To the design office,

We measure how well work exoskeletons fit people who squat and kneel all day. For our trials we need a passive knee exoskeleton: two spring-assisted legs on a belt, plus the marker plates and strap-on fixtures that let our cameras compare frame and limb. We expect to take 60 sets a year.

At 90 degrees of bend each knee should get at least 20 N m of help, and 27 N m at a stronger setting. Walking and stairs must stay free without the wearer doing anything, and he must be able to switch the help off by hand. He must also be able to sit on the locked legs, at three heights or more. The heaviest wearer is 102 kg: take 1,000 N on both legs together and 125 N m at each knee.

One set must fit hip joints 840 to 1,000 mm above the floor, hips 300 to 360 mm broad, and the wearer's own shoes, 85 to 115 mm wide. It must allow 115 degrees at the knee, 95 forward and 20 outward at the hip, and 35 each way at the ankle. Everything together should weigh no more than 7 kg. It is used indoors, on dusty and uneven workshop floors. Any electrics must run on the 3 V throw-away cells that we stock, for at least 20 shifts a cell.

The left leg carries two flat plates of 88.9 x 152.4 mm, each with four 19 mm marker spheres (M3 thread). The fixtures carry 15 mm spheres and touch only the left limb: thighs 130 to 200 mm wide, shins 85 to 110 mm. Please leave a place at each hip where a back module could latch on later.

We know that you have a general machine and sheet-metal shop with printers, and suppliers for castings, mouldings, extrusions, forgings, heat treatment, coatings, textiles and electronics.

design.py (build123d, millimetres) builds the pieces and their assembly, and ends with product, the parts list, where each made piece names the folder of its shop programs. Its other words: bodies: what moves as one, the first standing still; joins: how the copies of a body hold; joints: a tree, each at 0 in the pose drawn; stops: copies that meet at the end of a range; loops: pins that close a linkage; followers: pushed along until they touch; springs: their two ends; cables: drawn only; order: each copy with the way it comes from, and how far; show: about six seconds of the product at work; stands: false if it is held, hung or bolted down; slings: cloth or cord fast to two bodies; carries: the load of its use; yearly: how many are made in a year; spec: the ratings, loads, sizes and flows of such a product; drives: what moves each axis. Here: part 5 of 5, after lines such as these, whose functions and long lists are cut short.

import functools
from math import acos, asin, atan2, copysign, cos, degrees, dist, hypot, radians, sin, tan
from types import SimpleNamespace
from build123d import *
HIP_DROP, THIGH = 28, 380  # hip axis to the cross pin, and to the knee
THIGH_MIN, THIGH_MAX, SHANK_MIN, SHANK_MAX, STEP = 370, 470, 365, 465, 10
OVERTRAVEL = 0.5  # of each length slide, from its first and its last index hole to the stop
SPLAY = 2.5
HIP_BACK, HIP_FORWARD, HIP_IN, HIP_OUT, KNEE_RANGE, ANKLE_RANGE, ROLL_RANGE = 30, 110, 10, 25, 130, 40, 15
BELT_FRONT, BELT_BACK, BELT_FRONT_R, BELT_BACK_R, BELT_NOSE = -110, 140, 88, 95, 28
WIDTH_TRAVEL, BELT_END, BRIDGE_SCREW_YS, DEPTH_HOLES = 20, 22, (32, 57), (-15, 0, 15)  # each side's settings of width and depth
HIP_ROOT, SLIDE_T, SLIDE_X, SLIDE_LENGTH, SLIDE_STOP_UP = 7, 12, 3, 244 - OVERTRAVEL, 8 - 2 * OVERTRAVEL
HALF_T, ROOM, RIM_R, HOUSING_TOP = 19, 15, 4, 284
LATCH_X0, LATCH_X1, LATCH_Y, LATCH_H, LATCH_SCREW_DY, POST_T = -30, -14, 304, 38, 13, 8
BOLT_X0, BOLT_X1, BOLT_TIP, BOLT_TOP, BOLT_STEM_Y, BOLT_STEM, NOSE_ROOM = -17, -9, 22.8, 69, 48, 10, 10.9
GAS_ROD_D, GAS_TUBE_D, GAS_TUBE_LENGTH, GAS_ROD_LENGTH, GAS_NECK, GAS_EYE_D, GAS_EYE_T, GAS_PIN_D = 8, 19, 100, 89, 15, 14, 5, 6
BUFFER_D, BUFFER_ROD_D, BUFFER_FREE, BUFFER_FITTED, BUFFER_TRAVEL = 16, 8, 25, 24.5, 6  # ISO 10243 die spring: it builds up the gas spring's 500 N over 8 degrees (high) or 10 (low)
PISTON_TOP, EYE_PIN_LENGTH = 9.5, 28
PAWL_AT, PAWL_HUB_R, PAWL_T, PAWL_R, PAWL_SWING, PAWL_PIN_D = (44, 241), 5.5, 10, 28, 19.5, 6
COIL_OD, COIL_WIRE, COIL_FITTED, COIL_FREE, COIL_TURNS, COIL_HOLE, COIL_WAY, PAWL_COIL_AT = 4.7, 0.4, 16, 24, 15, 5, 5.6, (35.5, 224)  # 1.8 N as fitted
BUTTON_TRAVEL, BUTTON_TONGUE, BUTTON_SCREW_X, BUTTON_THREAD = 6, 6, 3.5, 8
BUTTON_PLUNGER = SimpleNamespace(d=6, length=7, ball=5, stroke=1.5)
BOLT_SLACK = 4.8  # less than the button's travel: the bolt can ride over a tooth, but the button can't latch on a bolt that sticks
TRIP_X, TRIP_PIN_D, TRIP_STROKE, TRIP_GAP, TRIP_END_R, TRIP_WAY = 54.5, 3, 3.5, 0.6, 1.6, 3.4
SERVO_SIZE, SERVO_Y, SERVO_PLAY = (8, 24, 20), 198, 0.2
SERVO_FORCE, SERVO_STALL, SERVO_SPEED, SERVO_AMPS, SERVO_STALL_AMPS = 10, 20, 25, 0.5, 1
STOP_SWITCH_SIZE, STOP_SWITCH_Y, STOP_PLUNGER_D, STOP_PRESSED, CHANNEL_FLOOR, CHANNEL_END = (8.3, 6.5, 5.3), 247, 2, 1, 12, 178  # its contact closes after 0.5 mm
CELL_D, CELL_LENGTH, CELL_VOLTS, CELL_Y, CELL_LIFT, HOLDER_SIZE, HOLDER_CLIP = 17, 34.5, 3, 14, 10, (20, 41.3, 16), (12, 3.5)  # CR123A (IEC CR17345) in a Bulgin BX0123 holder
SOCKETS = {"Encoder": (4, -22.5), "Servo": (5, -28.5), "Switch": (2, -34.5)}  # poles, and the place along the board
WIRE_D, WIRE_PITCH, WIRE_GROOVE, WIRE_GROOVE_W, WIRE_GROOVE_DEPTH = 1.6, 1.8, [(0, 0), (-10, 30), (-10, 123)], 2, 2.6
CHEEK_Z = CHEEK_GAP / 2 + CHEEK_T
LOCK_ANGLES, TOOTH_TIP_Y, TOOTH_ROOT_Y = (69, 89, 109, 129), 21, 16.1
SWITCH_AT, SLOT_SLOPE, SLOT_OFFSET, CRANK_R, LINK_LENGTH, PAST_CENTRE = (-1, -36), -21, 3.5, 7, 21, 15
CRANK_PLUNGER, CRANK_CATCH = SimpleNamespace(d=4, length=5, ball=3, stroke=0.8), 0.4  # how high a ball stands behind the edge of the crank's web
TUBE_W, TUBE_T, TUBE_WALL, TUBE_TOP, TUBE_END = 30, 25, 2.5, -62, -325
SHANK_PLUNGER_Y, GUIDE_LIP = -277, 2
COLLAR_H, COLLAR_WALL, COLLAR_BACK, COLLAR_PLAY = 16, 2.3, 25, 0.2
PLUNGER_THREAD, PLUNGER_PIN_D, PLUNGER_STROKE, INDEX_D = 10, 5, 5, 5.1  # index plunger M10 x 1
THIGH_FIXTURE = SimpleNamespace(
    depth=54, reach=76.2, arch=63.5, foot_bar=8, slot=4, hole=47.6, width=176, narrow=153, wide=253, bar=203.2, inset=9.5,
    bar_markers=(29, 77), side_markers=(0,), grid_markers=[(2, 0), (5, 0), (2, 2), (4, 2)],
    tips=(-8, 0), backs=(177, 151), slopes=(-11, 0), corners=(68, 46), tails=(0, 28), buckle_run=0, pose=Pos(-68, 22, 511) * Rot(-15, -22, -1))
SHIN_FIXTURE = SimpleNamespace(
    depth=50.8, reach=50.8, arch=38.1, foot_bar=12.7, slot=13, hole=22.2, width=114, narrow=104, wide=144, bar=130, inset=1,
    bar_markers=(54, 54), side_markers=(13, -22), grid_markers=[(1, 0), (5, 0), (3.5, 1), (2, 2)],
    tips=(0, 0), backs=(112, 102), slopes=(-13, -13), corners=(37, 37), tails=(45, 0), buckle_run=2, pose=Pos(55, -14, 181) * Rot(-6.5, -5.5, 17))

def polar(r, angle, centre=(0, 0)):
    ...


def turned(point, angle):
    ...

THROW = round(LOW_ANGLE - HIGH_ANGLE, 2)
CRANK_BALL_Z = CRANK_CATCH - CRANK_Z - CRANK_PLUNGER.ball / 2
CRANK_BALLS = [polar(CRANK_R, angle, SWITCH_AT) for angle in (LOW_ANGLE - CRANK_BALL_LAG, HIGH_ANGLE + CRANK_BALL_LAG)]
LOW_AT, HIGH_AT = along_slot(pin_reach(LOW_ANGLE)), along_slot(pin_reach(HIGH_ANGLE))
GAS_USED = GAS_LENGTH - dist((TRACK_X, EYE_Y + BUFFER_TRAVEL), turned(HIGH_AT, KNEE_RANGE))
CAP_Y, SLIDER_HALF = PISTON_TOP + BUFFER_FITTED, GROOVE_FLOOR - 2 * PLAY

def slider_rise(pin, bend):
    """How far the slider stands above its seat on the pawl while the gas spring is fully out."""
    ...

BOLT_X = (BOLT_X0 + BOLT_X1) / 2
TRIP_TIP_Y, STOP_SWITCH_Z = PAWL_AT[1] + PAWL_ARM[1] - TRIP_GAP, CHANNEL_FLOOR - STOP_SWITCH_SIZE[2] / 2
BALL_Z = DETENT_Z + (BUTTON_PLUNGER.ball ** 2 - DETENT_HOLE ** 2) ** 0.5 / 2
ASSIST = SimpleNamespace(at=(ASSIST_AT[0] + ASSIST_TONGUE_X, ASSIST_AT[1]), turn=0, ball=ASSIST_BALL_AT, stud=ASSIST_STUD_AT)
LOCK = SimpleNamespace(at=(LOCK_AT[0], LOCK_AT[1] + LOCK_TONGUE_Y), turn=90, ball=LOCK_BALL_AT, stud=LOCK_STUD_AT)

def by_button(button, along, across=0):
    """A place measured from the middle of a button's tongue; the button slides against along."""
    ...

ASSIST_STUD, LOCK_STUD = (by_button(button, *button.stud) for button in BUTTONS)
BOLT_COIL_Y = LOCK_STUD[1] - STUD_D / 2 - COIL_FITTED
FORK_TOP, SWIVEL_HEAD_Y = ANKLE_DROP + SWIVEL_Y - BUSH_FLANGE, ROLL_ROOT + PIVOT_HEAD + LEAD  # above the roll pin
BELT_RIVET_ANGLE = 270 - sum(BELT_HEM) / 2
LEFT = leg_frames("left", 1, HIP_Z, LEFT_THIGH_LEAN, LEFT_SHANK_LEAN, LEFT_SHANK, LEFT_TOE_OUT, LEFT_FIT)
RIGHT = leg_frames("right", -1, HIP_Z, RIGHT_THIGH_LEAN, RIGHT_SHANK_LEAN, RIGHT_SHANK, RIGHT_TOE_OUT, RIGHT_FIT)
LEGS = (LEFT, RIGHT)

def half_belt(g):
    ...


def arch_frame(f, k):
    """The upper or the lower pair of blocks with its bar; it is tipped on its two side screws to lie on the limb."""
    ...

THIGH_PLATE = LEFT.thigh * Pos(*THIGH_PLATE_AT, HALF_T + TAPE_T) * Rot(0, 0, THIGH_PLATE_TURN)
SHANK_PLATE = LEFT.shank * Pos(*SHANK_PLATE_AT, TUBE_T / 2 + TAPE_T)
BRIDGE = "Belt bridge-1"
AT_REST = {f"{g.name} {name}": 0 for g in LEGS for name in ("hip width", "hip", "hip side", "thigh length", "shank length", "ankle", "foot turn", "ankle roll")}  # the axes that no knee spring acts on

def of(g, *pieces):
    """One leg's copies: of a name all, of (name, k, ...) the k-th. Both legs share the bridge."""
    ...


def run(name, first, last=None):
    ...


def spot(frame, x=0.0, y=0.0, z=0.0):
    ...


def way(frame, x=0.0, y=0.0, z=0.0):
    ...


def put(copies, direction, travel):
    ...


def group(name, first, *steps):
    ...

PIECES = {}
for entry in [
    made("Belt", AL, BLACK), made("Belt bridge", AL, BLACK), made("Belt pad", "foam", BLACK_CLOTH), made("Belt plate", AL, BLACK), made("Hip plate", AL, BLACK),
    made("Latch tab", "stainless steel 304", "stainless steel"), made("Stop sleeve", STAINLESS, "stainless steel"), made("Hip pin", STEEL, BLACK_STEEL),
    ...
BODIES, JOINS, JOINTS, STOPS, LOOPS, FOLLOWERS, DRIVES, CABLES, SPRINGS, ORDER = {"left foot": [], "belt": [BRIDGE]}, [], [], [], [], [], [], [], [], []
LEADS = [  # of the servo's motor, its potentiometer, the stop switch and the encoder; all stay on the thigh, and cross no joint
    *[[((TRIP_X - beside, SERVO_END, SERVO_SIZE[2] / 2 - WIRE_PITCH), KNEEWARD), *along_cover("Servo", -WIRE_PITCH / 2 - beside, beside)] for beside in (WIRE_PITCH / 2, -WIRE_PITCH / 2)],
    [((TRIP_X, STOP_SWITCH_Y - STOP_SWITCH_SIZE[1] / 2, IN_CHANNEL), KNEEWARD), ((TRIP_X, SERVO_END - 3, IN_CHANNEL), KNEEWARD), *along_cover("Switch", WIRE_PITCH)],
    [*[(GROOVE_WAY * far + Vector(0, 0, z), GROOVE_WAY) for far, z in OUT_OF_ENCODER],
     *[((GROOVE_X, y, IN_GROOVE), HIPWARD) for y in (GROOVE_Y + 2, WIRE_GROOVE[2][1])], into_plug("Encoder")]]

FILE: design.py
def describe_leg(g):
    n, s = g.name + " ", g.s
    one = lambda piece: of(g, piece)[0]
    sockets, plugs = ([f"{name} {part}" for name in SOCKETS] for part in ("socket", "plug"))
    BODIES.update({
        n + "half belt": of(g, "Belt", "Belt pad", "Belt strap", "Belt rivet", "Bridge nut", "Bridge washer", "Bridge screw", "Belt plate", "Hip plate", "Belt screw", "Latch tab", "Tab screw",
                            "Stop sleeve", "Stop screw", "Hip pin", "Pivot washer", "Pivot screw"),
        n + "yoke": of(g, "Hip yoke", ("Pivot bush", 0, 1), ("Cross pin", 0), ("Cross pin clip", 0)),
        n + "hip slide": of(g, "Hip slide", ("Cross bush", 0, 1), ("Slide stop", 0), "Side stop"),
        n + "thigh": of(g, "thigh frame", "thigh cover", "Housing dowel", "Housing screw", "Grease plug", "Latch block", "Latch screw", "Thigh plunger body", "Seat shell", "Seat pad",
                        "Seat screw", "Long pin", ("Return spring", 0), "Detent case", "Knee bush", "Knee stop", "Short seat screw", "Servo case", "Stop switch case", "Control board", "Board screw",
                        "Cell holder", "Cell contact", "Cell", *sockets, *plugs, "Lead clip", "Battery lid", "Lid screw", "Knee encoder") + [f"Wearer {g.name} thigh-1"],
        n + "thigh plunger": of(g, "Thigh plunger pin"), n + "slider": of(g, "Slider", "Slider cap", "Cap screw", "Buffer spring"), n + "piston": of(g, "Buffer piston", "Eye pin"),
        n + "spring tube": of(g, "Gas spring tube"), n + "spring rod": of(g, "Gas spring rod"),
        n + "pawl": of(g, "Pawl"), n + "bolt": of(g, "Lock bolt", ("Return spring", 1)),
        n + "assist button": of(g, "Assist button", "Assist plate", ("Button stud", 0), ("Button screw", 0, 1)), n + "assist ball": of(g, ("Detent ball", 0)),
        n + "lock button": of(g, "Lock button", "Detent plate", ("Button stud", 1), ("Button screw", 2, 3)), n + "lock ball": of(g, ("Detent ball", 1)),
        n + "shank": of(g, "Knee cheek", "Inner knee cheek", "Knee axle", "Knee block", "Knee dowel", "Cheek screw", "Crank stop", "Crank detent case", "shank tube", "Shank guide", "Plunger collar",
                        "Shank plunger body", "Shin cuff", "Cuff screw", "knee pad", "Pad flap", "Strap keeper", "knee strap", "Strap slide", "Cuff catch", "Catch tongue", "Catch washer", "Catch screw", "Wave washer",
                        "Magnet holder", "Knee magnet"),
        n + "crank": of(g, "Torque crank", "Inner torque crank", "Torque lever", "Lever pin"), n + "link": of(g, "Torque link", "Spring pin", "Spring pin clip"),
        n + "low ball": of(g, ("Crank detent ball", 0)), n + "high ball": of(g, ("Crank detent ball", 1)), n + "shank plunger": of(g, "Shank plunger pin"),
        n + "bar": of(g, "Shank bar", ("Slide stop", 1), "Ankle stop", "Ankle pin", "Ankle washer", "Ankle screw") + [f"Wearer {g.name} shin-1"],
        n + "ankle link": of(g, "Ankle link", ("Pivot bush", 2, 3), "Swivel bush"),
        n + "ankle fork": of(g, "Ankle fork", "Swivel pin", "Swivel clip", ("Cross pin", 1), ("Cross pin clip", 1)),
        n + "foot": of(g, "foot lug", ("Cross bush", 2, 3), "Heel pad", "Foot bracket", "Foot screw", "Strap plate", "Sole strap", "Sole nut", "Sole washer", "Sole screw",
                       "instep strap", "Instep buckle", "Instep buckle plug", "Heel strap", "Strap rivet") + [f"Wearer {g.name} shoe-1"],
        n + "trip pin": of(g, "Servo rod"), n + "stop switch": of(g, "Stop switch plunger")})
    for inner, outer in [(("Pivot bush", 0, 1), "Hip yoke"), (("Pivot bush", 2, 3), "Ankle link"), ("Swivel bush", "Ankle link"), ("Sole nut", "Strap plate"), ("Eye pin", "Buffer piston"),
                         (("Knee bush", 0), "thigh cover"), (("Knee bush", 1), "thigh frame"), ("Knee axle", "Knee cheek"), ("Knee axle", "Inner knee cheek"), ("Inner torque crank", "Torque crank"),
                         (("Cross bush", 0, 1), "Hip slide"), (("Cross bush", 2, 3), "foot lug"), (("Slide stop", 0), "Hip slide"), ("Side stop", "Hip slide"), (("Slide stop", 1), "Shank bar"),
                         ("Ankle stop", "Shank bar"), ("Ankle pin", "Shank bar"), ("Swivel pin", "Ankle fork"), ("Bridge nut", "Belt"),
                         ("Housing dowel", "thigh cover"), ("Long pin", "thigh cover"), ("Knee stop", "thigh cover"), ("Detent case", "thigh cover"),
                         (("Button stud", 0), "Assist plate"), (("Button stud", 1), "Detent plate"), ("Knee dowel", "Knee block"), *zip(plugs, sockets),
                         ("Crank stop", "Inner knee cheek"), ("Crank detent case", "Inner knee cheek"), ("Lever pin", "Torque crank"), ("Lever pin", "Torque lever")]:
        JOINS.extend([copy, one(outer), "press"] for copy in of(g, inner))
    JOINS.extend(of(g, *pair) + ["glue"] for pair in (("Belt pad", "Belt"), ("Seat pad", "Seat shell"), ("knee pad", "Shin cuff"), ("Pad flap", "knee pad"), ("Heel pad", "foot lug")))
    JOINS.append(of(g, "Sole strap", "Foot bracket") + ["tie"])  # looped round the bracket's bar and sewn
    JOINS.append(of(g, "knee strap", "Strap keeper") + ["sew"])
    JOINS.extend(of(g, *pair) + ["tie"] for pair in (("knee strap", "Catch tongue"), (("instep strap", 0), "Instep buckle"), (("instep strap", 1), "Instep buckle plug")))  # wound round the rungs of a ladder lock
    JOINS.extend(of(g, part, "Control board") + ["solder"] for part in (("Cell contact", 0), ("Cell contact", 1), *sockets))
    JOINS.append(of(g, "Cell", "Cell holder") + ["snap"])
    JOINS.extend(of(g, *pair) + ["glue"] for pair in (("Knee magnet", "Magnet holder"), ("Magnet holder", "Knee axle")))  # two-part epoxy
    JOINS.extend(of(g, *pair) + ["glue"] for pair in (("Cell holder", "Control board"), ("Stop switch case", "thigh cover"), ("Knee encoder", "thigh frame")))  # neutral-cure silicone, which also fills the wire's groove
    JOINS.extend([clip, one("thigh cover"), "glue"] for clip in of(g, "Lead clip"))  # on their own acrylic adhesive
    JOINS.append(of(g, "Strap keeper", "shank tube") + ["tie"])  # a sleeve of webbing, sewn tight round the tube

    def joint(name, kind, base, moves, at, axis, limits=None, stop=None, leg_axis=False, **more):
        if leg_axis and g is LEFT:  # the wearer stands on the left foot, so that leg's chain runs upward
            base, moves, axis = moves, base, [-v for v in axis]
        base, moves = (body if body == "belt" else n + body for body in (base, moves))
        JOINTS.append({"name": n + name, "type": kind, "on": base, "moves": moves, "at": at, "axis": axis, **({"range": [round(v, 2) for v in limits]} if limits else {}), **({"lifted": True} if leg_axis else {}), **more})
        for end, pair in zip(limits or (), stop or ()):
            STOPS.append({"joint": n + name, "at": round(end, 2), "between": of(g, *pair)})

    other = "right " if g is LEFT else "left "
    apart = {other + "hip side": 20}
    beside = {**AT_REST, **{other + name: 0 for name in ("knee", "torque switch", "gas spring", "buffer")}}
    unloaded = {**beside, n + "gas spring": 0, n + "buffer": 0}
    high = {n + "torque switch": THROW}
    joint("hip width", "slide", "belt", "half belt", spot(half_belt(g), BELT_BACK, -BRIDGE_SCREW_YS[0]), way(half_belt(g), y=-1), (-WIDTH_TRAVEL, WIDTH_TRAVEL),
          [(("Bridge screw", k), BRIDGE) for k in (0, 1)], True, holds_by=of(g, "Belt", BRIDGE), after=apart)
    # Hip, knee and ankle swing free: the wearer, who is the load that the legs carry, moves them.
    joint("hip", "hinge", "half belt", "yoke", spot(g.hip), way(g.hip, z=-1), (g.thigh_lean - HIP_BACK, g.thigh_lean + HIP_FORWARD), [("Hip yoke", "Stop sleeve")] * 2, True, holds_by="load", after=apart)
    joint("hip side", "hinge", "yoke", "hip slide", spot(g.slide), way(g.yoke, -s), (-HIP_IN - SPLAY, HIP_OUT - SPLAY), [("Side stop", "Hip yoke")] * 2, True, holds_by="load", after=apart)
    joint("thigh length", "slide", "hip slide", "thigh", spot(g.thigh, SLIDE_X, HOUSING_TOP - 8), way(g.thigh, y=-1), (THIGH_MIN - OVERTRAVEL - THIGH, THIGH_MAX + OVERTRAVEL - THIGH),
          [("Hip slide", "thigh frame"), (("Slide stop", 0), "thigh frame")], True, holds_by=of(g, "Thigh plunger pin", "Hip slide"), after={n + "thigh plunger": PLUNGER_STROKE})
    joint("knee", "hinge", "thigh", "shank", spot(g.thigh), way(g.thigh, z=1), (-g.bend, KNEE_RANGE - g.bend), [("Knee cheek", "Knee stop"), ("Knee cheek", "thigh cover")], True, holds_by="load",
          after={**unloaded, n + "assist button": BUTTON_TRAVEL, n + "torque switch": 0})
    joint("shank length", "slide", "shank", "bar", spot(g.shank, y=TUBE_END), way(g.shank, y=-1), (SHANK_MIN - OVERTRAVEL - g.length, SHANK_MAX + OVERTRAVEL - g.length),
          [("Shank bar", "Knee block"), (("Slide stop", 1), "Shank guide")], True, holds_by=of(g, "Shank plunger pin", "Shank bar"), after={n + "shank plunger": PLUNGER_STROKE})
    joint("ankle", "hinge", "bar", "ankle link", spot(g.ankle), way(g.ankle, z=-1), (-ANKLE_RANGE - g.ankle_lean, ANKLE_RANGE - g.ankle_lean), [("Ankle link", "Ankle stop")] * 2, True, holds_by="load")
    joint("foot turn", "hinge", "ankle link", "ankle fork", spot(g.fork, y=FORK_TOP), way(g.fork, y=s), leg_axis=True, holds_by="load", after=apart)  # only the wearer's own joints limit it
    joint("ankle roll", "hinge", "ankle fork", "foot", spot(g.foot), way(g.foot, s), (-ROLL_RANGE - g.roll, ROLL_RANGE - g.roll), [("foot lug", "Ankle fork")] * 2, True, holds_by="load")
    joint("thigh plunger", "slide", "thigh", "thigh plunger", spot(g.thigh, LATCH_X0, LATCH_Y), way(g.thigh, -1), (0, PLUNGER_STROKE), holds_by=of(g, "Thigh plunger pin", "Thigh plunger body"))
    joint("shank plunger", "slide", "shank", "shank plunger", spot(g.shank, COLLAR_BACK, SHANK_PLUNGER_Y), way(g.shank, 1), (0, PLUNGER_STROKE), holds_by=of(g, "Shank plunger pin", "Shank plunger body"))
    for k, (name, button, plate) in enumerate((("assist", ASSIST, "Assist plate"), ("lock", LOCK, "Detent plate"))):
        detent = of(g, ("Detent ball", k), plate)
        joint(name + " button", "slide", "thigh", name + " button", spot(g.thigh, *button.at, s * ROOM), way(g.thigh, *polar(-1, button.turn)), (0, BUTTON_TRAVEL),
              [(name.title() + " button", "thigh cover")] * 2, holds_by=detent)
        joint(name + " ball", "slide", "thigh", name + " ball", spot(g.thigh, *by_button(button, *button.ball), s * BALL_Z), way(g.thigh, z=s), (0, NOSE_ROOM + BUTTON_PLUNGER.ball / 2 - BALL_Z))
        FOLLOWERS.append({"joint": f"{n}{name} ball", "between": detent, "toward": -1})
    joint("pawl", "hinge", "thigh", "pawl", spot(g.thigh, *PAWL_AT), way(g.thigh, z=1), (0, PAWL_SWING))
    # The servo's rod is the trip pin: it pushes the pawl's arm, and stays where it is without current.
    joint("trip pin", "slide", "thigh", "trip pin", spot(g.thigh, TRIP_X, SERVO_Y + SERVO_SIZE[1] / 2), way(g.thigh, y=1), (0, TRIP_STROKE))
    DRIVES.append({"joint": n + "trip pin", "by": of(g, "Servo case", "Servo rod"), "rated": SERVO_FORCE, "peak": SERVO_STALL, "speed": SERVO_SPEED})
    # The red assist button is the stop button: slid to off, it holds the pawl aside and lets the stop switch open.
    joint("stop switch", "slide", "thigh", "stop switch", spot(g.thigh, TRIP_X, STOP_SWITCH_Y, s * STOP_SWITCH_Z), way(g.thigh, y=1), (0, STOP_PRESSED))
    FOLLOWERS.append({"joint": n + "stop switch", "between": of(g, "Stop switch plunger", "Assist plate"), "toward": 1})
    for course in LEADS:
        CABLES.append({"d": WIRE_D, "finish": "black rubber", "through": [[n + "thigh", spot(g.thigh, x, y, s * z), way(g.thigh, *Vector(u, v, s * w).normalized())] for (x, y, z), (u, v, w) in course]})
    # With the lock button down, the bolt stops the knee at the next of LOCK_ANGLES and carries the seated wearer.
    # It runs in the housing and goes with the button's stud; as the wearer rises, each tooth lifts it against its spring.
    joint("lock bolt", "slide", "lock button", "bolt", spot(g.thigh, *LOCK_STUD), way(g.thigh, y=1), (0, BOLT_SLACK), [("Lock bolt", ("Button stud", 1))] * 2)
    # The knee drives the slider (assist off) or the buffer and then the gas spring (assist on) through its range, with the foot off the floor.
    joint("slider", "slide", "thigh", "slider", spot(g.slider), way(g.thigh, y=1), [slider_rise(HIGH_AT, bend) + g.slack for bend in (0, KNEE_RANGE)], holds_by="load", lifted=True,
          after={**unloaded, **high, n + "assist button": BUTTON_TRAVEL})
    seated = {**beside, **high, n + "slider": round(g.slack, 2)}
    joint("buffer", "slide", "slider", "piston", spot(g.slider), way(g.thigh, y=1), (0, BUFFER_TRAVEL), [("Eye pin", "Slider"), ("Buffer piston", "Slider cap")], holds_by="load", lifted=True,
          after={**seated, n + "gas spring": 0})
    joint("spring eye", "hinge", "piston", "spring tube", spot(g.tube), way(g.tube, z=1))
    joint("gas spring", "slide", "spring tube", "spring rod", spot(g.tube, y=-GAS_NECK - GAS_TUBE_LENGTH), way(g.tube, y=1), (0, GAS_USED), holds_by="load", lifted=True,
          after={**seated, n + "buffer": BUFFER_TRAVEL})
    joint("torque switch", "hinge", "shank", "crank", spot(g.crank, z=s * CHEEK_Z), way(g.crank, z=-1), (0, THROW), [("Torque crank", "Knee block"), ("Torque crank", "Crank stop")],
          holds_by=of(g, ("Crank detent ball", 0), "Inner torque crank"), after={**unloaded, n + "knee": 0})
    for k, name in enumerate(("low ball", "high ball")):
        joint(name, "slide", "shank", name, spot(g.shank, *CRANK_BALLS[k], s * CRANK_BALL_Z), way(g.shank, z=-s), (0, CRANK_PLUNGER.stroke))
        FOLLOWERS.append({"joint": n + name, "between": of(g, ("Crank detent ball", k), "Inner torque crank"), "toward": -1})
    joint("torque link", "hinge", "crank", "link", spot(g.link), way(g.link, z=1))
    LOOPS.append({"between": [n + "shank", n + "link"], "type": "slot", "at": spot(g.rod), "axis": way(g.rod, z=1), "along": way(g.shank, *polar(1, SLOT_SLOPE))})
    LOOPS.append({"between": [n + "spring rod", n + "link"], "at": spot(g.rod), "axis": way(g.rod, z=1)})
    FOLLOWERS.append({"joint": n + "pawl", "between": of(g, "Pawl", ("Button stud", 0), "Servo rod"), "toward": -1})
    FOLLOWERS.append({"joint": n + "lock bolt", "between": of(g, "Lock bolt", "Knee cheek"), "toward": -1})
    SPRINGS.append({"copy": one(("Return spring", 0)), "from": [n + "thigh", spot(g.thigh * Pos(*PAWL_COIL_AT), COIL_FITTED)], "to": [n + "pawl", spot(g.thigh, *PAWL_COIL_AT)]})
    SPRINGS.append({"copy": one(("Return spring", 1)), "from": [n + "lock button", spot(g.thigh, BOLT_X, BOLT_COIL_Y + COIL_FITTED)], "to": [n + "bolt", spot(g.thigh, BOLT_X, BOLT_COIL_Y)]})
    SPRINGS.append({"copy": one("Buffer spring"), "from": [n + "slider", spot(g.slider, y=CAP_Y)], "to": [n + "piston", spot(g.slider, y=PISTON_TOP)]})

    def step(frame, side, travel, *pieces):
        direction = way(frame, *{"out": (0, 0, s), "in": (0, 0, -s), "up": (0, 1, 0), "down": (0, -1, 0), "back": (1, 0, 0), "front": (-1, 0, 0)}[side])
        return put([c for p in pieces for c in (["@" + n + p[1:]] if isinstance(p, str) and p[0] == "@" else of(g, p))], direction, travel)

    def aside(name, first, *steps):
        return group(n + name, of(g, first), *steps)

    S, T = g.shank, g.thigh
    # All is built into the cover, the buttons first, so that pawl and bolt lie on their studs in plain sight; the frame closes it and touches no sprung piece.
    return aside(
        "leg", "thigh cover",
        step(T, "in", 40, "Housing dowel", "Long pin", "Knee stop", ("Knee bush", 0)), *[step(T, "in", 25, ("Detent case", k), ("Detent ball", k)) for k in (0, 1)],
        step(T, "out", 15, "Assist button", "Lock button", "Grease plug"),
        aside("assist plate", "Assist plate", step(T, "in", 10, ("Button stud", 0))), step(T, "in", 30, "@assist plate"), step(T, "in", 30, ("Button screw", 0, 1)),
        aside("lock plate", "Detent plate", step(T, "in", 10, ("Button stud", 1))),
        aside("bolt", "Lock bolt", step(T, "up", 30, ("Return spring", 1)), step(T, "out", 20, "@lock plate")), step(T, "in", 30, "@bolt"), step(T, "in", 30, ("Button screw", 2, 3)),
        step(T, "in", 30, "Stop switch case", "Stop switch plunger"), step(T, "in", 30, "Lead clip"),
        aside("pawl", "Pawl", step(T, "back", 15, ("Return spring", 0))), step(T, "in", 30, "@pawl"),
        step(T, "in", 30, "Servo case", "Servo rod"),
        aside("board", "Control board", step(T, "in", 10, "Cell holder", "Cell contact"), step(T, "in", 10, *sockets)), step(T, "in", 30, "@board"), step(T, "in", 30, "Board screw"), step(T, "in", 20, "Servo plug", "Switch plug"),
        aside("knee", "Inner knee cheek",
              step(S, "out", 15, "Knee axle"), *[step(S, "out", 10, ("Crank detent case", k), ("Crank detent ball", k)) for k in (0, 1)], step(S, "out", 10, "Crank stop"),
              step(S, "out", 20, "Knee block"), step(S, "out", 25, "Knee dowel"),
              aside("link", "Torque link", step(g.rod, "up", 20, "Gas spring tube", "Gas spring rod"), step(S, "out", 25, "Spring pin"), step(g.link, "back", 15, "Spring pin clip")),
              # The crank is pressed together round the link in a jig that holds both journals in line.
              aside("crank", "Inner torque crank", step(S, "out", 25, "@link"), step(S, "out", 10, "Torque crank")), step(S, "out", 30, "@crank"),
              step(S, "out", 25, "Knee cheek"), step(S, "out", 20, "Cheek screw"),
              aside("magnet", "Magnet holder", step(S, "in", 10, "Knee magnet")), step(S, "in", 15, "@magnet"),
              step(S, "out", 10, "Wave washer"), step(S, "out", 10, "Torque lever"), step(g.crank, "back", 12, "Lever pin"),
              step(T, "up", 20, "Buffer piston"), step(T, "up", 40, "Slider"), step(T, "out", 40, "Eye pin"),
              step(T, "up", 35, "Buffer spring"), step(T, "up", 10, "Slider cap"), step(T, "up", 20, "Cap screw"),
              step(S, "down", 110, "shank tube"), step(S, "down", 70, "Plunger collar"),
              aside("bar", "Shank bar", step(S, "in", 20, "Ankle stop"), step(S, "out", 30, "Ankle pin"), step(S, "up", 120, "Shank guide"), step(S, "out", 25, ("Slide stop", 1))),
              step(S, "down", 120, "@bar"), step(S, "back", 30, "Shank plunger body", "Shank plunger pin"),
              step(S, "in", 10, "Shin cuff"), step(S, "in", 25, "Cuff screw")),
        step(T, "in", 60, "@knee"),
        aside("hip slide", "Hip slide", step(T, "back", 10, ("Cross bush", 0)), step(T, "front", 10, ("Cross bush", 1)), step(T, "out", 20, ("Slide stop", 0))),
        aside("frame", "thigh frame", step(T, "out", 20, ("Knee bush", 1))),
        step(T, "in", 30, "@hip slide"), step(T, "in", 45, "@frame"), step(T, "in", 30, "Housing screw"),
        step(T, "in", 30, "Knee encoder", "Encoder plug"), step(T, "in", 30, "Cell"), step(T, "in", 10, "Battery lid"), step(T, "in", 10, "Lid screw"),
        step(T, "out", 40, "Latch block"), step(T, "out", 40, "Latch screw"), step(T, "front", 40, "Thigh plunger body", "Thigh plunger pin"),
        step(T, "in", 10, "Seat shell"), step(T, "in", 38, "Seat screw", "Short seat screw"), step(T, "front", 30, "Seat pad"),
        step(S, "front", 20, "Cuff catch", "Catch tongue"), step(S, "back", 5, "Catch washer"), step(S, "back", 15, "Catch screw"),
        aside("pad", "knee pad", step(S, "back", 30, "Pad flap")), step(S, "back", 30, "@pad"),
        # The keeper is laid round by hand and sewn
        {"put": of(g, "Strap keeper"), "in_place": "tied"}, {"put": of(g, "knee strap"), "in_place": "threaded"}, {"put": of(g, "Strap slide"), "along": one("knee strap")},
        group(n + "instep", of(g, "Instep buckle", "Instep buckle plug"), {"put": of(g, "instep strap"), "in_place": "threaded"}),
        aside("foot", "foot lug", step(g.foot, "back", 25, ("Cross bush", 2)), step(g.foot, "front", 25, ("Cross bush", 3)), step(g.foot, "down", 10, "Heel pad"),
              step(g.foot, "in", 10, "Foot bracket"), step(g.foot, "in", 15, "Foot screw"), {"put": of(g, "Sole strap"), "in_place": "threaded"},
              aside("strap plate", "Strap plate", step(g.foot, "out", 5, "Sole nut")), step(g.foot, "out", 10, "@strap plate"), step(g.foot, "in", 5, "Sole washer"), step(g.foot, "in", 12, "Sole screw"),
              step(g.foot, "up", 40, "@instep"), step(g.foot, "back", 30, "Heel strap"),
              step(g.foot, "out", 10, ("Strap rivet", 0, 1)), step(g.foot, "in", 10, ("Strap rivet", 2, 3))),
        aside("fork", "Ankle fork", step(g.fork, "down", 60, "Swivel pin")),
        aside("ankle", "Ankle link", step(S, "out", 10, ("Pivot bush", 2)), step(S, "in", 10, ("Pivot bush", 3)),
              step(g.ankle, "down", 20, "Swivel bush"), step(g.ankle, "down", 25, "@fork"), step(g.ankle, "in", 20, "Swivel clip")),
        step(S, "in", 30, "@ankle"), step(S, "in", 5, "Ankle washer"), step(S, "in", 15, "Ankle screw"),
        step(g.fork, "down", 30, "@foot"), step(g.fork, "front", 45, ("Cross pin", 1)), step(g.fork, "up", 12, ("Cross pin clip", 1)),
        aside("yoke", "Hip yoke", step(g.hip, "out", 10, ("Pivot bush", 0)), step(g.hip, "in", 10, ("Pivot bush", 1))),
        step(g.yoke, "up", 30, "@yoke"), step(g.yoke, "front", 45, ("Cross pin", 0)), step(g.yoke, "up", 12, ("Cross pin clip", 0)), step(g.yoke, "front", 45, "Side stop"),
        step(g.hip, "in", 20, "Belt plate"), step(g.hip, "in", 35, "Hip pin"), step(g.hip, "out", 20, "Stop sleeve"), step(g.hip, "out", 15, "Hip plate"),
        step(g.hip, "out", 5, "Pivot washer", "Latch tab"), step(g.hip, "out", 30, "Pivot screw", "Stop screw", "Tab screw"))


ORDER += [describe_leg(LEFT), {"put": ["@left leg"]},
          group("belt strap", ["Belt buckle-1", "Belt buckle plug-1"], {"put": run("Belt strap", 1, 2), "in_place": "threaded"}),
          *[group(g.name + " band", of(g, "Belt"), put(of(g, "Bridge nut"), [-1, 0, 0], 10)) for g in LEGS],
          group("belt", [BRIDGE], *[put([f"@{g.name} band"], [-1, 0, 0], 10) for g in LEGS], put(run("Bridge washer", 1, 4), [1, 0, 0], 5), put(run("Bridge screw", 1, 4), [1, 0, 0], 15),
                put(["@belt strap"], [-1, 0, 0], 40), *[put(of(g, "Belt rivet"), way(half_belt(g), *polar(1, BELT_RIVET_ANGLE)), 15) for g in LEGS],
                *[put(of(g, "Belt pad"), way(half_belt(g), *polar(1, 135)), 15) for g in LEGS]),
          put(["@belt"], [0, 1, 0], 20), put(of(LEFT, "Belt screw"), [0, 1, 0], 45), describe_leg(RIGHT), put(["@right leg"], [0, 1, 0], 40), put(of(RIGHT, "Belt screw"), [0, -1, 0], 45)]
BODIES["left half belt"] += ["Belt buckle-1", "Belt buckle plug-1", "Wearer hips-1"]
JOINS.append(["Belt strap-1", "Belt buckle-1", "tie"])
SLINGS = [["Belt strap-2", "right half belt", "left half belt"]]

for k, (plate, name, body, tapes, host) in enumerate([(THIGH_PLATE, "Thigh marker plate-1", "left thigh", run("Foam tape", 1, 4), "Left thigh cover-1"),
                                                      (SHANK_PLATE, "Shank marker plate-1", "left shank", run("Foam tape", 5, 6), "Left shank tube-1")]):
    markers, screws = run("Plate marker", 4 * k + 1, 4 * k + 4), run("Plate marker screw", 4 * k + 1, 4 * k + 4)
    BODIES[body] += [name, *tapes, *markers, *screws]
    JOINS += [[tape, other, "glue"] for tape in tapes for other in (name, host)]
    ORDER += [group(body + " plate", [name], put(screws, way(plate, z=-1), 10), put(markers, way(plate, z=1), 10), put(tapes, way(plate, z=-1), 5)), put([f"@{body} plate"], way(plate, z=1), 20)]

ORDER += [put(["Wearer hips-1"], [0, 0, 1], 200), *[put([f"Wearer {g.name} {part}-1"], [-1, 0, 0], 300) for g in LEGS for part in ("thigh", "shin")],
          put([f"Wearer {g.name} shoe-1" for g in LEGS], [1, 0, 0], 300)]

for k, (f, limb, body, plate, sides, grids) in enumerate([(THIGH_FIXTURE, "Thigh", "left thigh", "Thigh inner plate-1", (5, 5), (8, 11)),
                                                          (SHIN_FIXTURE, "Shin", "left bar", "Perforated plate-1", (6, 7), (12, 15))]):
    low, name = limb.lower(), limb.lower() + " fixture"
    blocks, bars, length, washers = run(f"{limb} block", 1, 4), run(f"{limb} width bar", 1, 2), f"{limb} length bar-1", run("Width washer", 8 * k + 1, 8 * k + 8)
    side_inserts, side_screws, top_inserts, top_screws = (run(piece, count * k + 1, count * k + count) for piece, count in (("Side insert", 4), ("Side screw", 4), ("Top insert", 8), ("Width screw", 8)))
    bar_markers, bar_screws, buckles = (run(piece, 2 * k + 1, 2 * k + 2) for piece in ("Fixture marker", "Bar marker screw", "Strap buckle"))
    (side_markers, side_studs), (grid_markers, grid_studs) = ((run("Fixture marker", a, b), run("Fixture marker screw", a - 4, b - 4)) for a, b in (sides, grids))
    straps = [f"Upper {low} strap-1", f"Lower {low} strap-1"]
    # A fixture is strapped to the wearer's limb alone, and the limb moves as one with the exoskeleton's link
    BODIES[body] += blocks[:2] + [length] + side_inserts[:2] + side_screws[:2] + top_inserts[:4] + top_screws[:4] + washers[:4] + side_markers + side_studs + straps + buckles
    BODIES[name] = blocks[2:] + bars + [plate] + side_inserts[2:] + side_screws[2:] + top_inserts[4:] + top_screws[4:] + washers[4:] + bar_markers + bar_screws + grid_markers + grid_studs
    JOINS += [[insert, block, "press"] for j, block in enumerate(blocks) for insert in (side_inserts[j], *top_inserts[2 * j:2 * j + 2])]  # knurled, and melted in
    JOINS += [[strap, block, "tie"] for strap, block in zip(straps, blocks)]  # looped round the outer block's foot and sewn
    SLINGS += [[strap, body, name] for strap in straps]
    JOINTS.append({"name": name + " width", "type": "slide", "on": body, "moves": name, "at": spot(arch_frame(f, 0), y=f.hole), "axis": way(f.pose, y=1),
                   "range": [f.narrow - f.width, f.wide - f.width], "holds_by": [bars[0], blocks[0]], "after": {"right hip side": 20}})
    front, outer, inner = way(f.pose, -1), way(f.pose, y=-1), way(f.pose, y=1)
    ahead = [way(arch_frame(f, j % 2), -1) for j in range(4)]
    screwed = [[put(washers[2 * j:2 * j + 2], ahead[j], 5), put(top_screws[2 * j:2 * j + 2], ahead[j], 20)] for j in range(4)]
    fitted = [group(f"{name} block {j}", [block], put([side_inserts[j]], outer if j < 2 else inner, 10), put(top_inserts[2 * j:2 * j + 2], ahead[j], 10)) for j, block in enumerate(blocks)]
    ORDER += [group(name, [plate], put(grid_studs, outer, 15), put(grid_markers, inner, 10),
                    fitted[2], put([f"@{name} block 2"], outer, 10), fitted[3], put([f"@{name} block 3"], outer, 10), put(side_screws[2:], inner, 15),
                    *[s for j in (0, 1) for s in (group(f"{name} bar {j}", [bars[j]], put([bar_screws[j]], way(arch_frame(f, j), 1), 15), put([bar_markers[j]], ahead[j], 10)),
                                                  put([f"@{name} bar {j}"], ahead[j], 10))],
                    *screwed[2], *screwed[3],
                    fitted[0], put([f"@{name} block 0"], way(f.pose, 1), 10), fitted[1], put([f"@{name} block 1"], way(f.pose, 1), 10), *screwed[0], *screwed[1],
                    group(name + " side", [length], put(side_studs, inner, 15), put(side_markers, outer, 10)), put([f"@{name} side"], outer, 10), put(side_screws[:2], outer, 15)),
              put(["@" + name], front, 90), {"put": straps, "in_place": "threaded"}, *[{"put": [buckle], "along": strap} for buckle, strap in zip(buckles, straps)]]


def reach_of(g, thigh, shank):
    """From hip to ankle in the side view, with thigh and shank leaning forward by these angles."""
    return Vector(*turned((-SLIDE_X, -THIGH), thigh)) + Vector(*turned((0, -g.length), shank))


def stance(shank, bend, stoop):
    """Joint values for a left shank's lean, a left knee's bend and the trunk's stoop; the right foot keeps its place."""
    goal = reach_of(LEFT, shank - bend, shank) - reach_of(LEFT, LEFT.thigh_lean, LEFT.shank_lean) + reach_of(RIGHT, RIGHT.thigh_lean, RIGHT.shank_lean)
    upper, lean = hypot(SLIDE_X, THIGH), degrees(atan2(goal.X, -goal.Y))
    corner = lambda near, far: degrees(acos(min(1, (near ** 2 + goal.length ** 2 - far ** 2) / (2 * near * goal.length))))
    values = {}
    for g, thigh, lower in ((LEFT, shank - bend, shank), (RIGHT, lean - corner(upper, RIGHT.length) + degrees(atan2(SLIDE_X, THIGH)), lean + corner(RIGHT.length, upper))):
        values.update({f"{g.name} hip": g.thigh_lean - thigh + stoop, f"{g.name} knee": lower - thigh - g.bend, f"{g.name} ankle": lower - g.shank_lean})
    return {name: round(value, 1) for name, value in values.items()}


def both(name, value):
    return {f"{g.name} {name}": value for g in LEGS}


STEP_UP = {"right hip": 55, "right knee": 80, "right ankle": 10, "right hip side": 14, "right foot turn": 25, "right ankle roll": -10}
RELEASED = {**both("thigh plunger", PLUNGER_STROKE), **both("shank plunger", PLUNGER_STROKE), **both("assist button", BUTTON_TRAVEL)}
RESIZED = {**both("thigh length", 2 * STEP), **both("shank length", -STEP), **both("hip width", WIDTH_TRAVEL / 2), "thigh fixture width": STEP, "shin fixture width": STEP}
BEATS = [
    (0.2, RELEASED), (0.4, RESIZED), (0.4, dict.fromkeys(RESIZED, 0)), (0.4, {**dict.fromkeys(RELEASED, 0), **both("torque switch", THROW), "right trip pin": TRIP_STROKE}),
    (0.8, STEP_UP), (0.8, dict.fromkeys(STEP_UP, 0)), (0.3, {"right trip pin": 0, **stance(21, 24, 4)}),
    (1.2, stance(34, 105, 22)), (0.8, stance(29, 62, 12)), (0.2, both("lock button", BUTTON_TRAVEL)), (0.3, stance(30, LOCK_ANGLES[0], 14))]
SHOW, state = [], {**AT_REST, **both("knee", 0), **both("torque switch", 0)}
for seconds, move in BEATS:  # with the trip pin drawn back the pawl holds the slider; otherwise the spring is fully out and the slider rides
    before, state, springs = state, {**state, **move}, {}
    for g in LEGS:
        rises = [slider_rise(HIGH_AT if pose[f"{g.name} torque switch"] else LOW_AT, g.bend + pose[f"{g.name} knee"]) for pose in (before, state)]
        held = max(rises) > 0 and not state.get(f"{g.name} trip pin")
        springs.update({f"{g.name} slider": round(g.slack + min(0, rises[1]), 2)} if held else {f"{g.name} gas spring": 0})
        springs[f"{g.name} buffer"] = round(min(max(rises[1], 0), BUFFER_TRAVEL), 2) if held else 0
    SHOW.append({"move": {**state, **springs}, "seconds": seconds, "steady": True})

product = {
    "name": "Passive knee exoskeleton with optical fit-measurement fixtures",
    "yearly": 60,
    "pieces": PIECES, "bodies": BODIES, "joins": JOINS, "joints": JOINTS, "stops": STOPS, "loops": LOOPS, "followers": FOLLOWERS, "drives": DRIVES, "springs": SPRINGS, "slings": SLINGS, "order": ORDER,
    # No motor drives a limb: the springs and the wearer work the knees, and cameras read the markers. Each knee module has its own electrics, which only switch the assist.
    # Rail +3V: the CR123A cell, 3 V, 1.5 A, through the 1.1 A resettable fuse F1, the polarity guard Q1 and the main switch Q2; 3 mA at rest, 0.5 A while the servo runs, 1 A at stall.
    # Servo: H-bridge Q3 to Q6 (AO3401A and AO3400A, 4 A), its potentiometer on an analogue input of the microcomputer U1 (STM32L031); a 2-core and a 3-core lead to J2.
    # Knee encoder: sine and cosine on two analogue inputs of U1; 4-core lead to J1. Inertial sensor U2 (LSM6DSL): on the board, on I2C.
    # Stop switch: on the gates of Q1 and Q2; 2-core lead to J3. Open, or with a broken lead, it cuts the rail and with it the drive.
    "cables": CABLES,
    "show": SHOW,
    "stands": False,
    "carries": [{"on": ["Seat shell-1", "Seat shell-2"], "newtons": 1000}],  # a wearer of 102 kg, seated
    "spec": {"grams": 7000,
             "volts": CELL_VOLTS,
             "loads": [{"joint": "right knee", "newton_metres": 125}]},  # half of that wearer, on a seat 246 mm from the knee
}
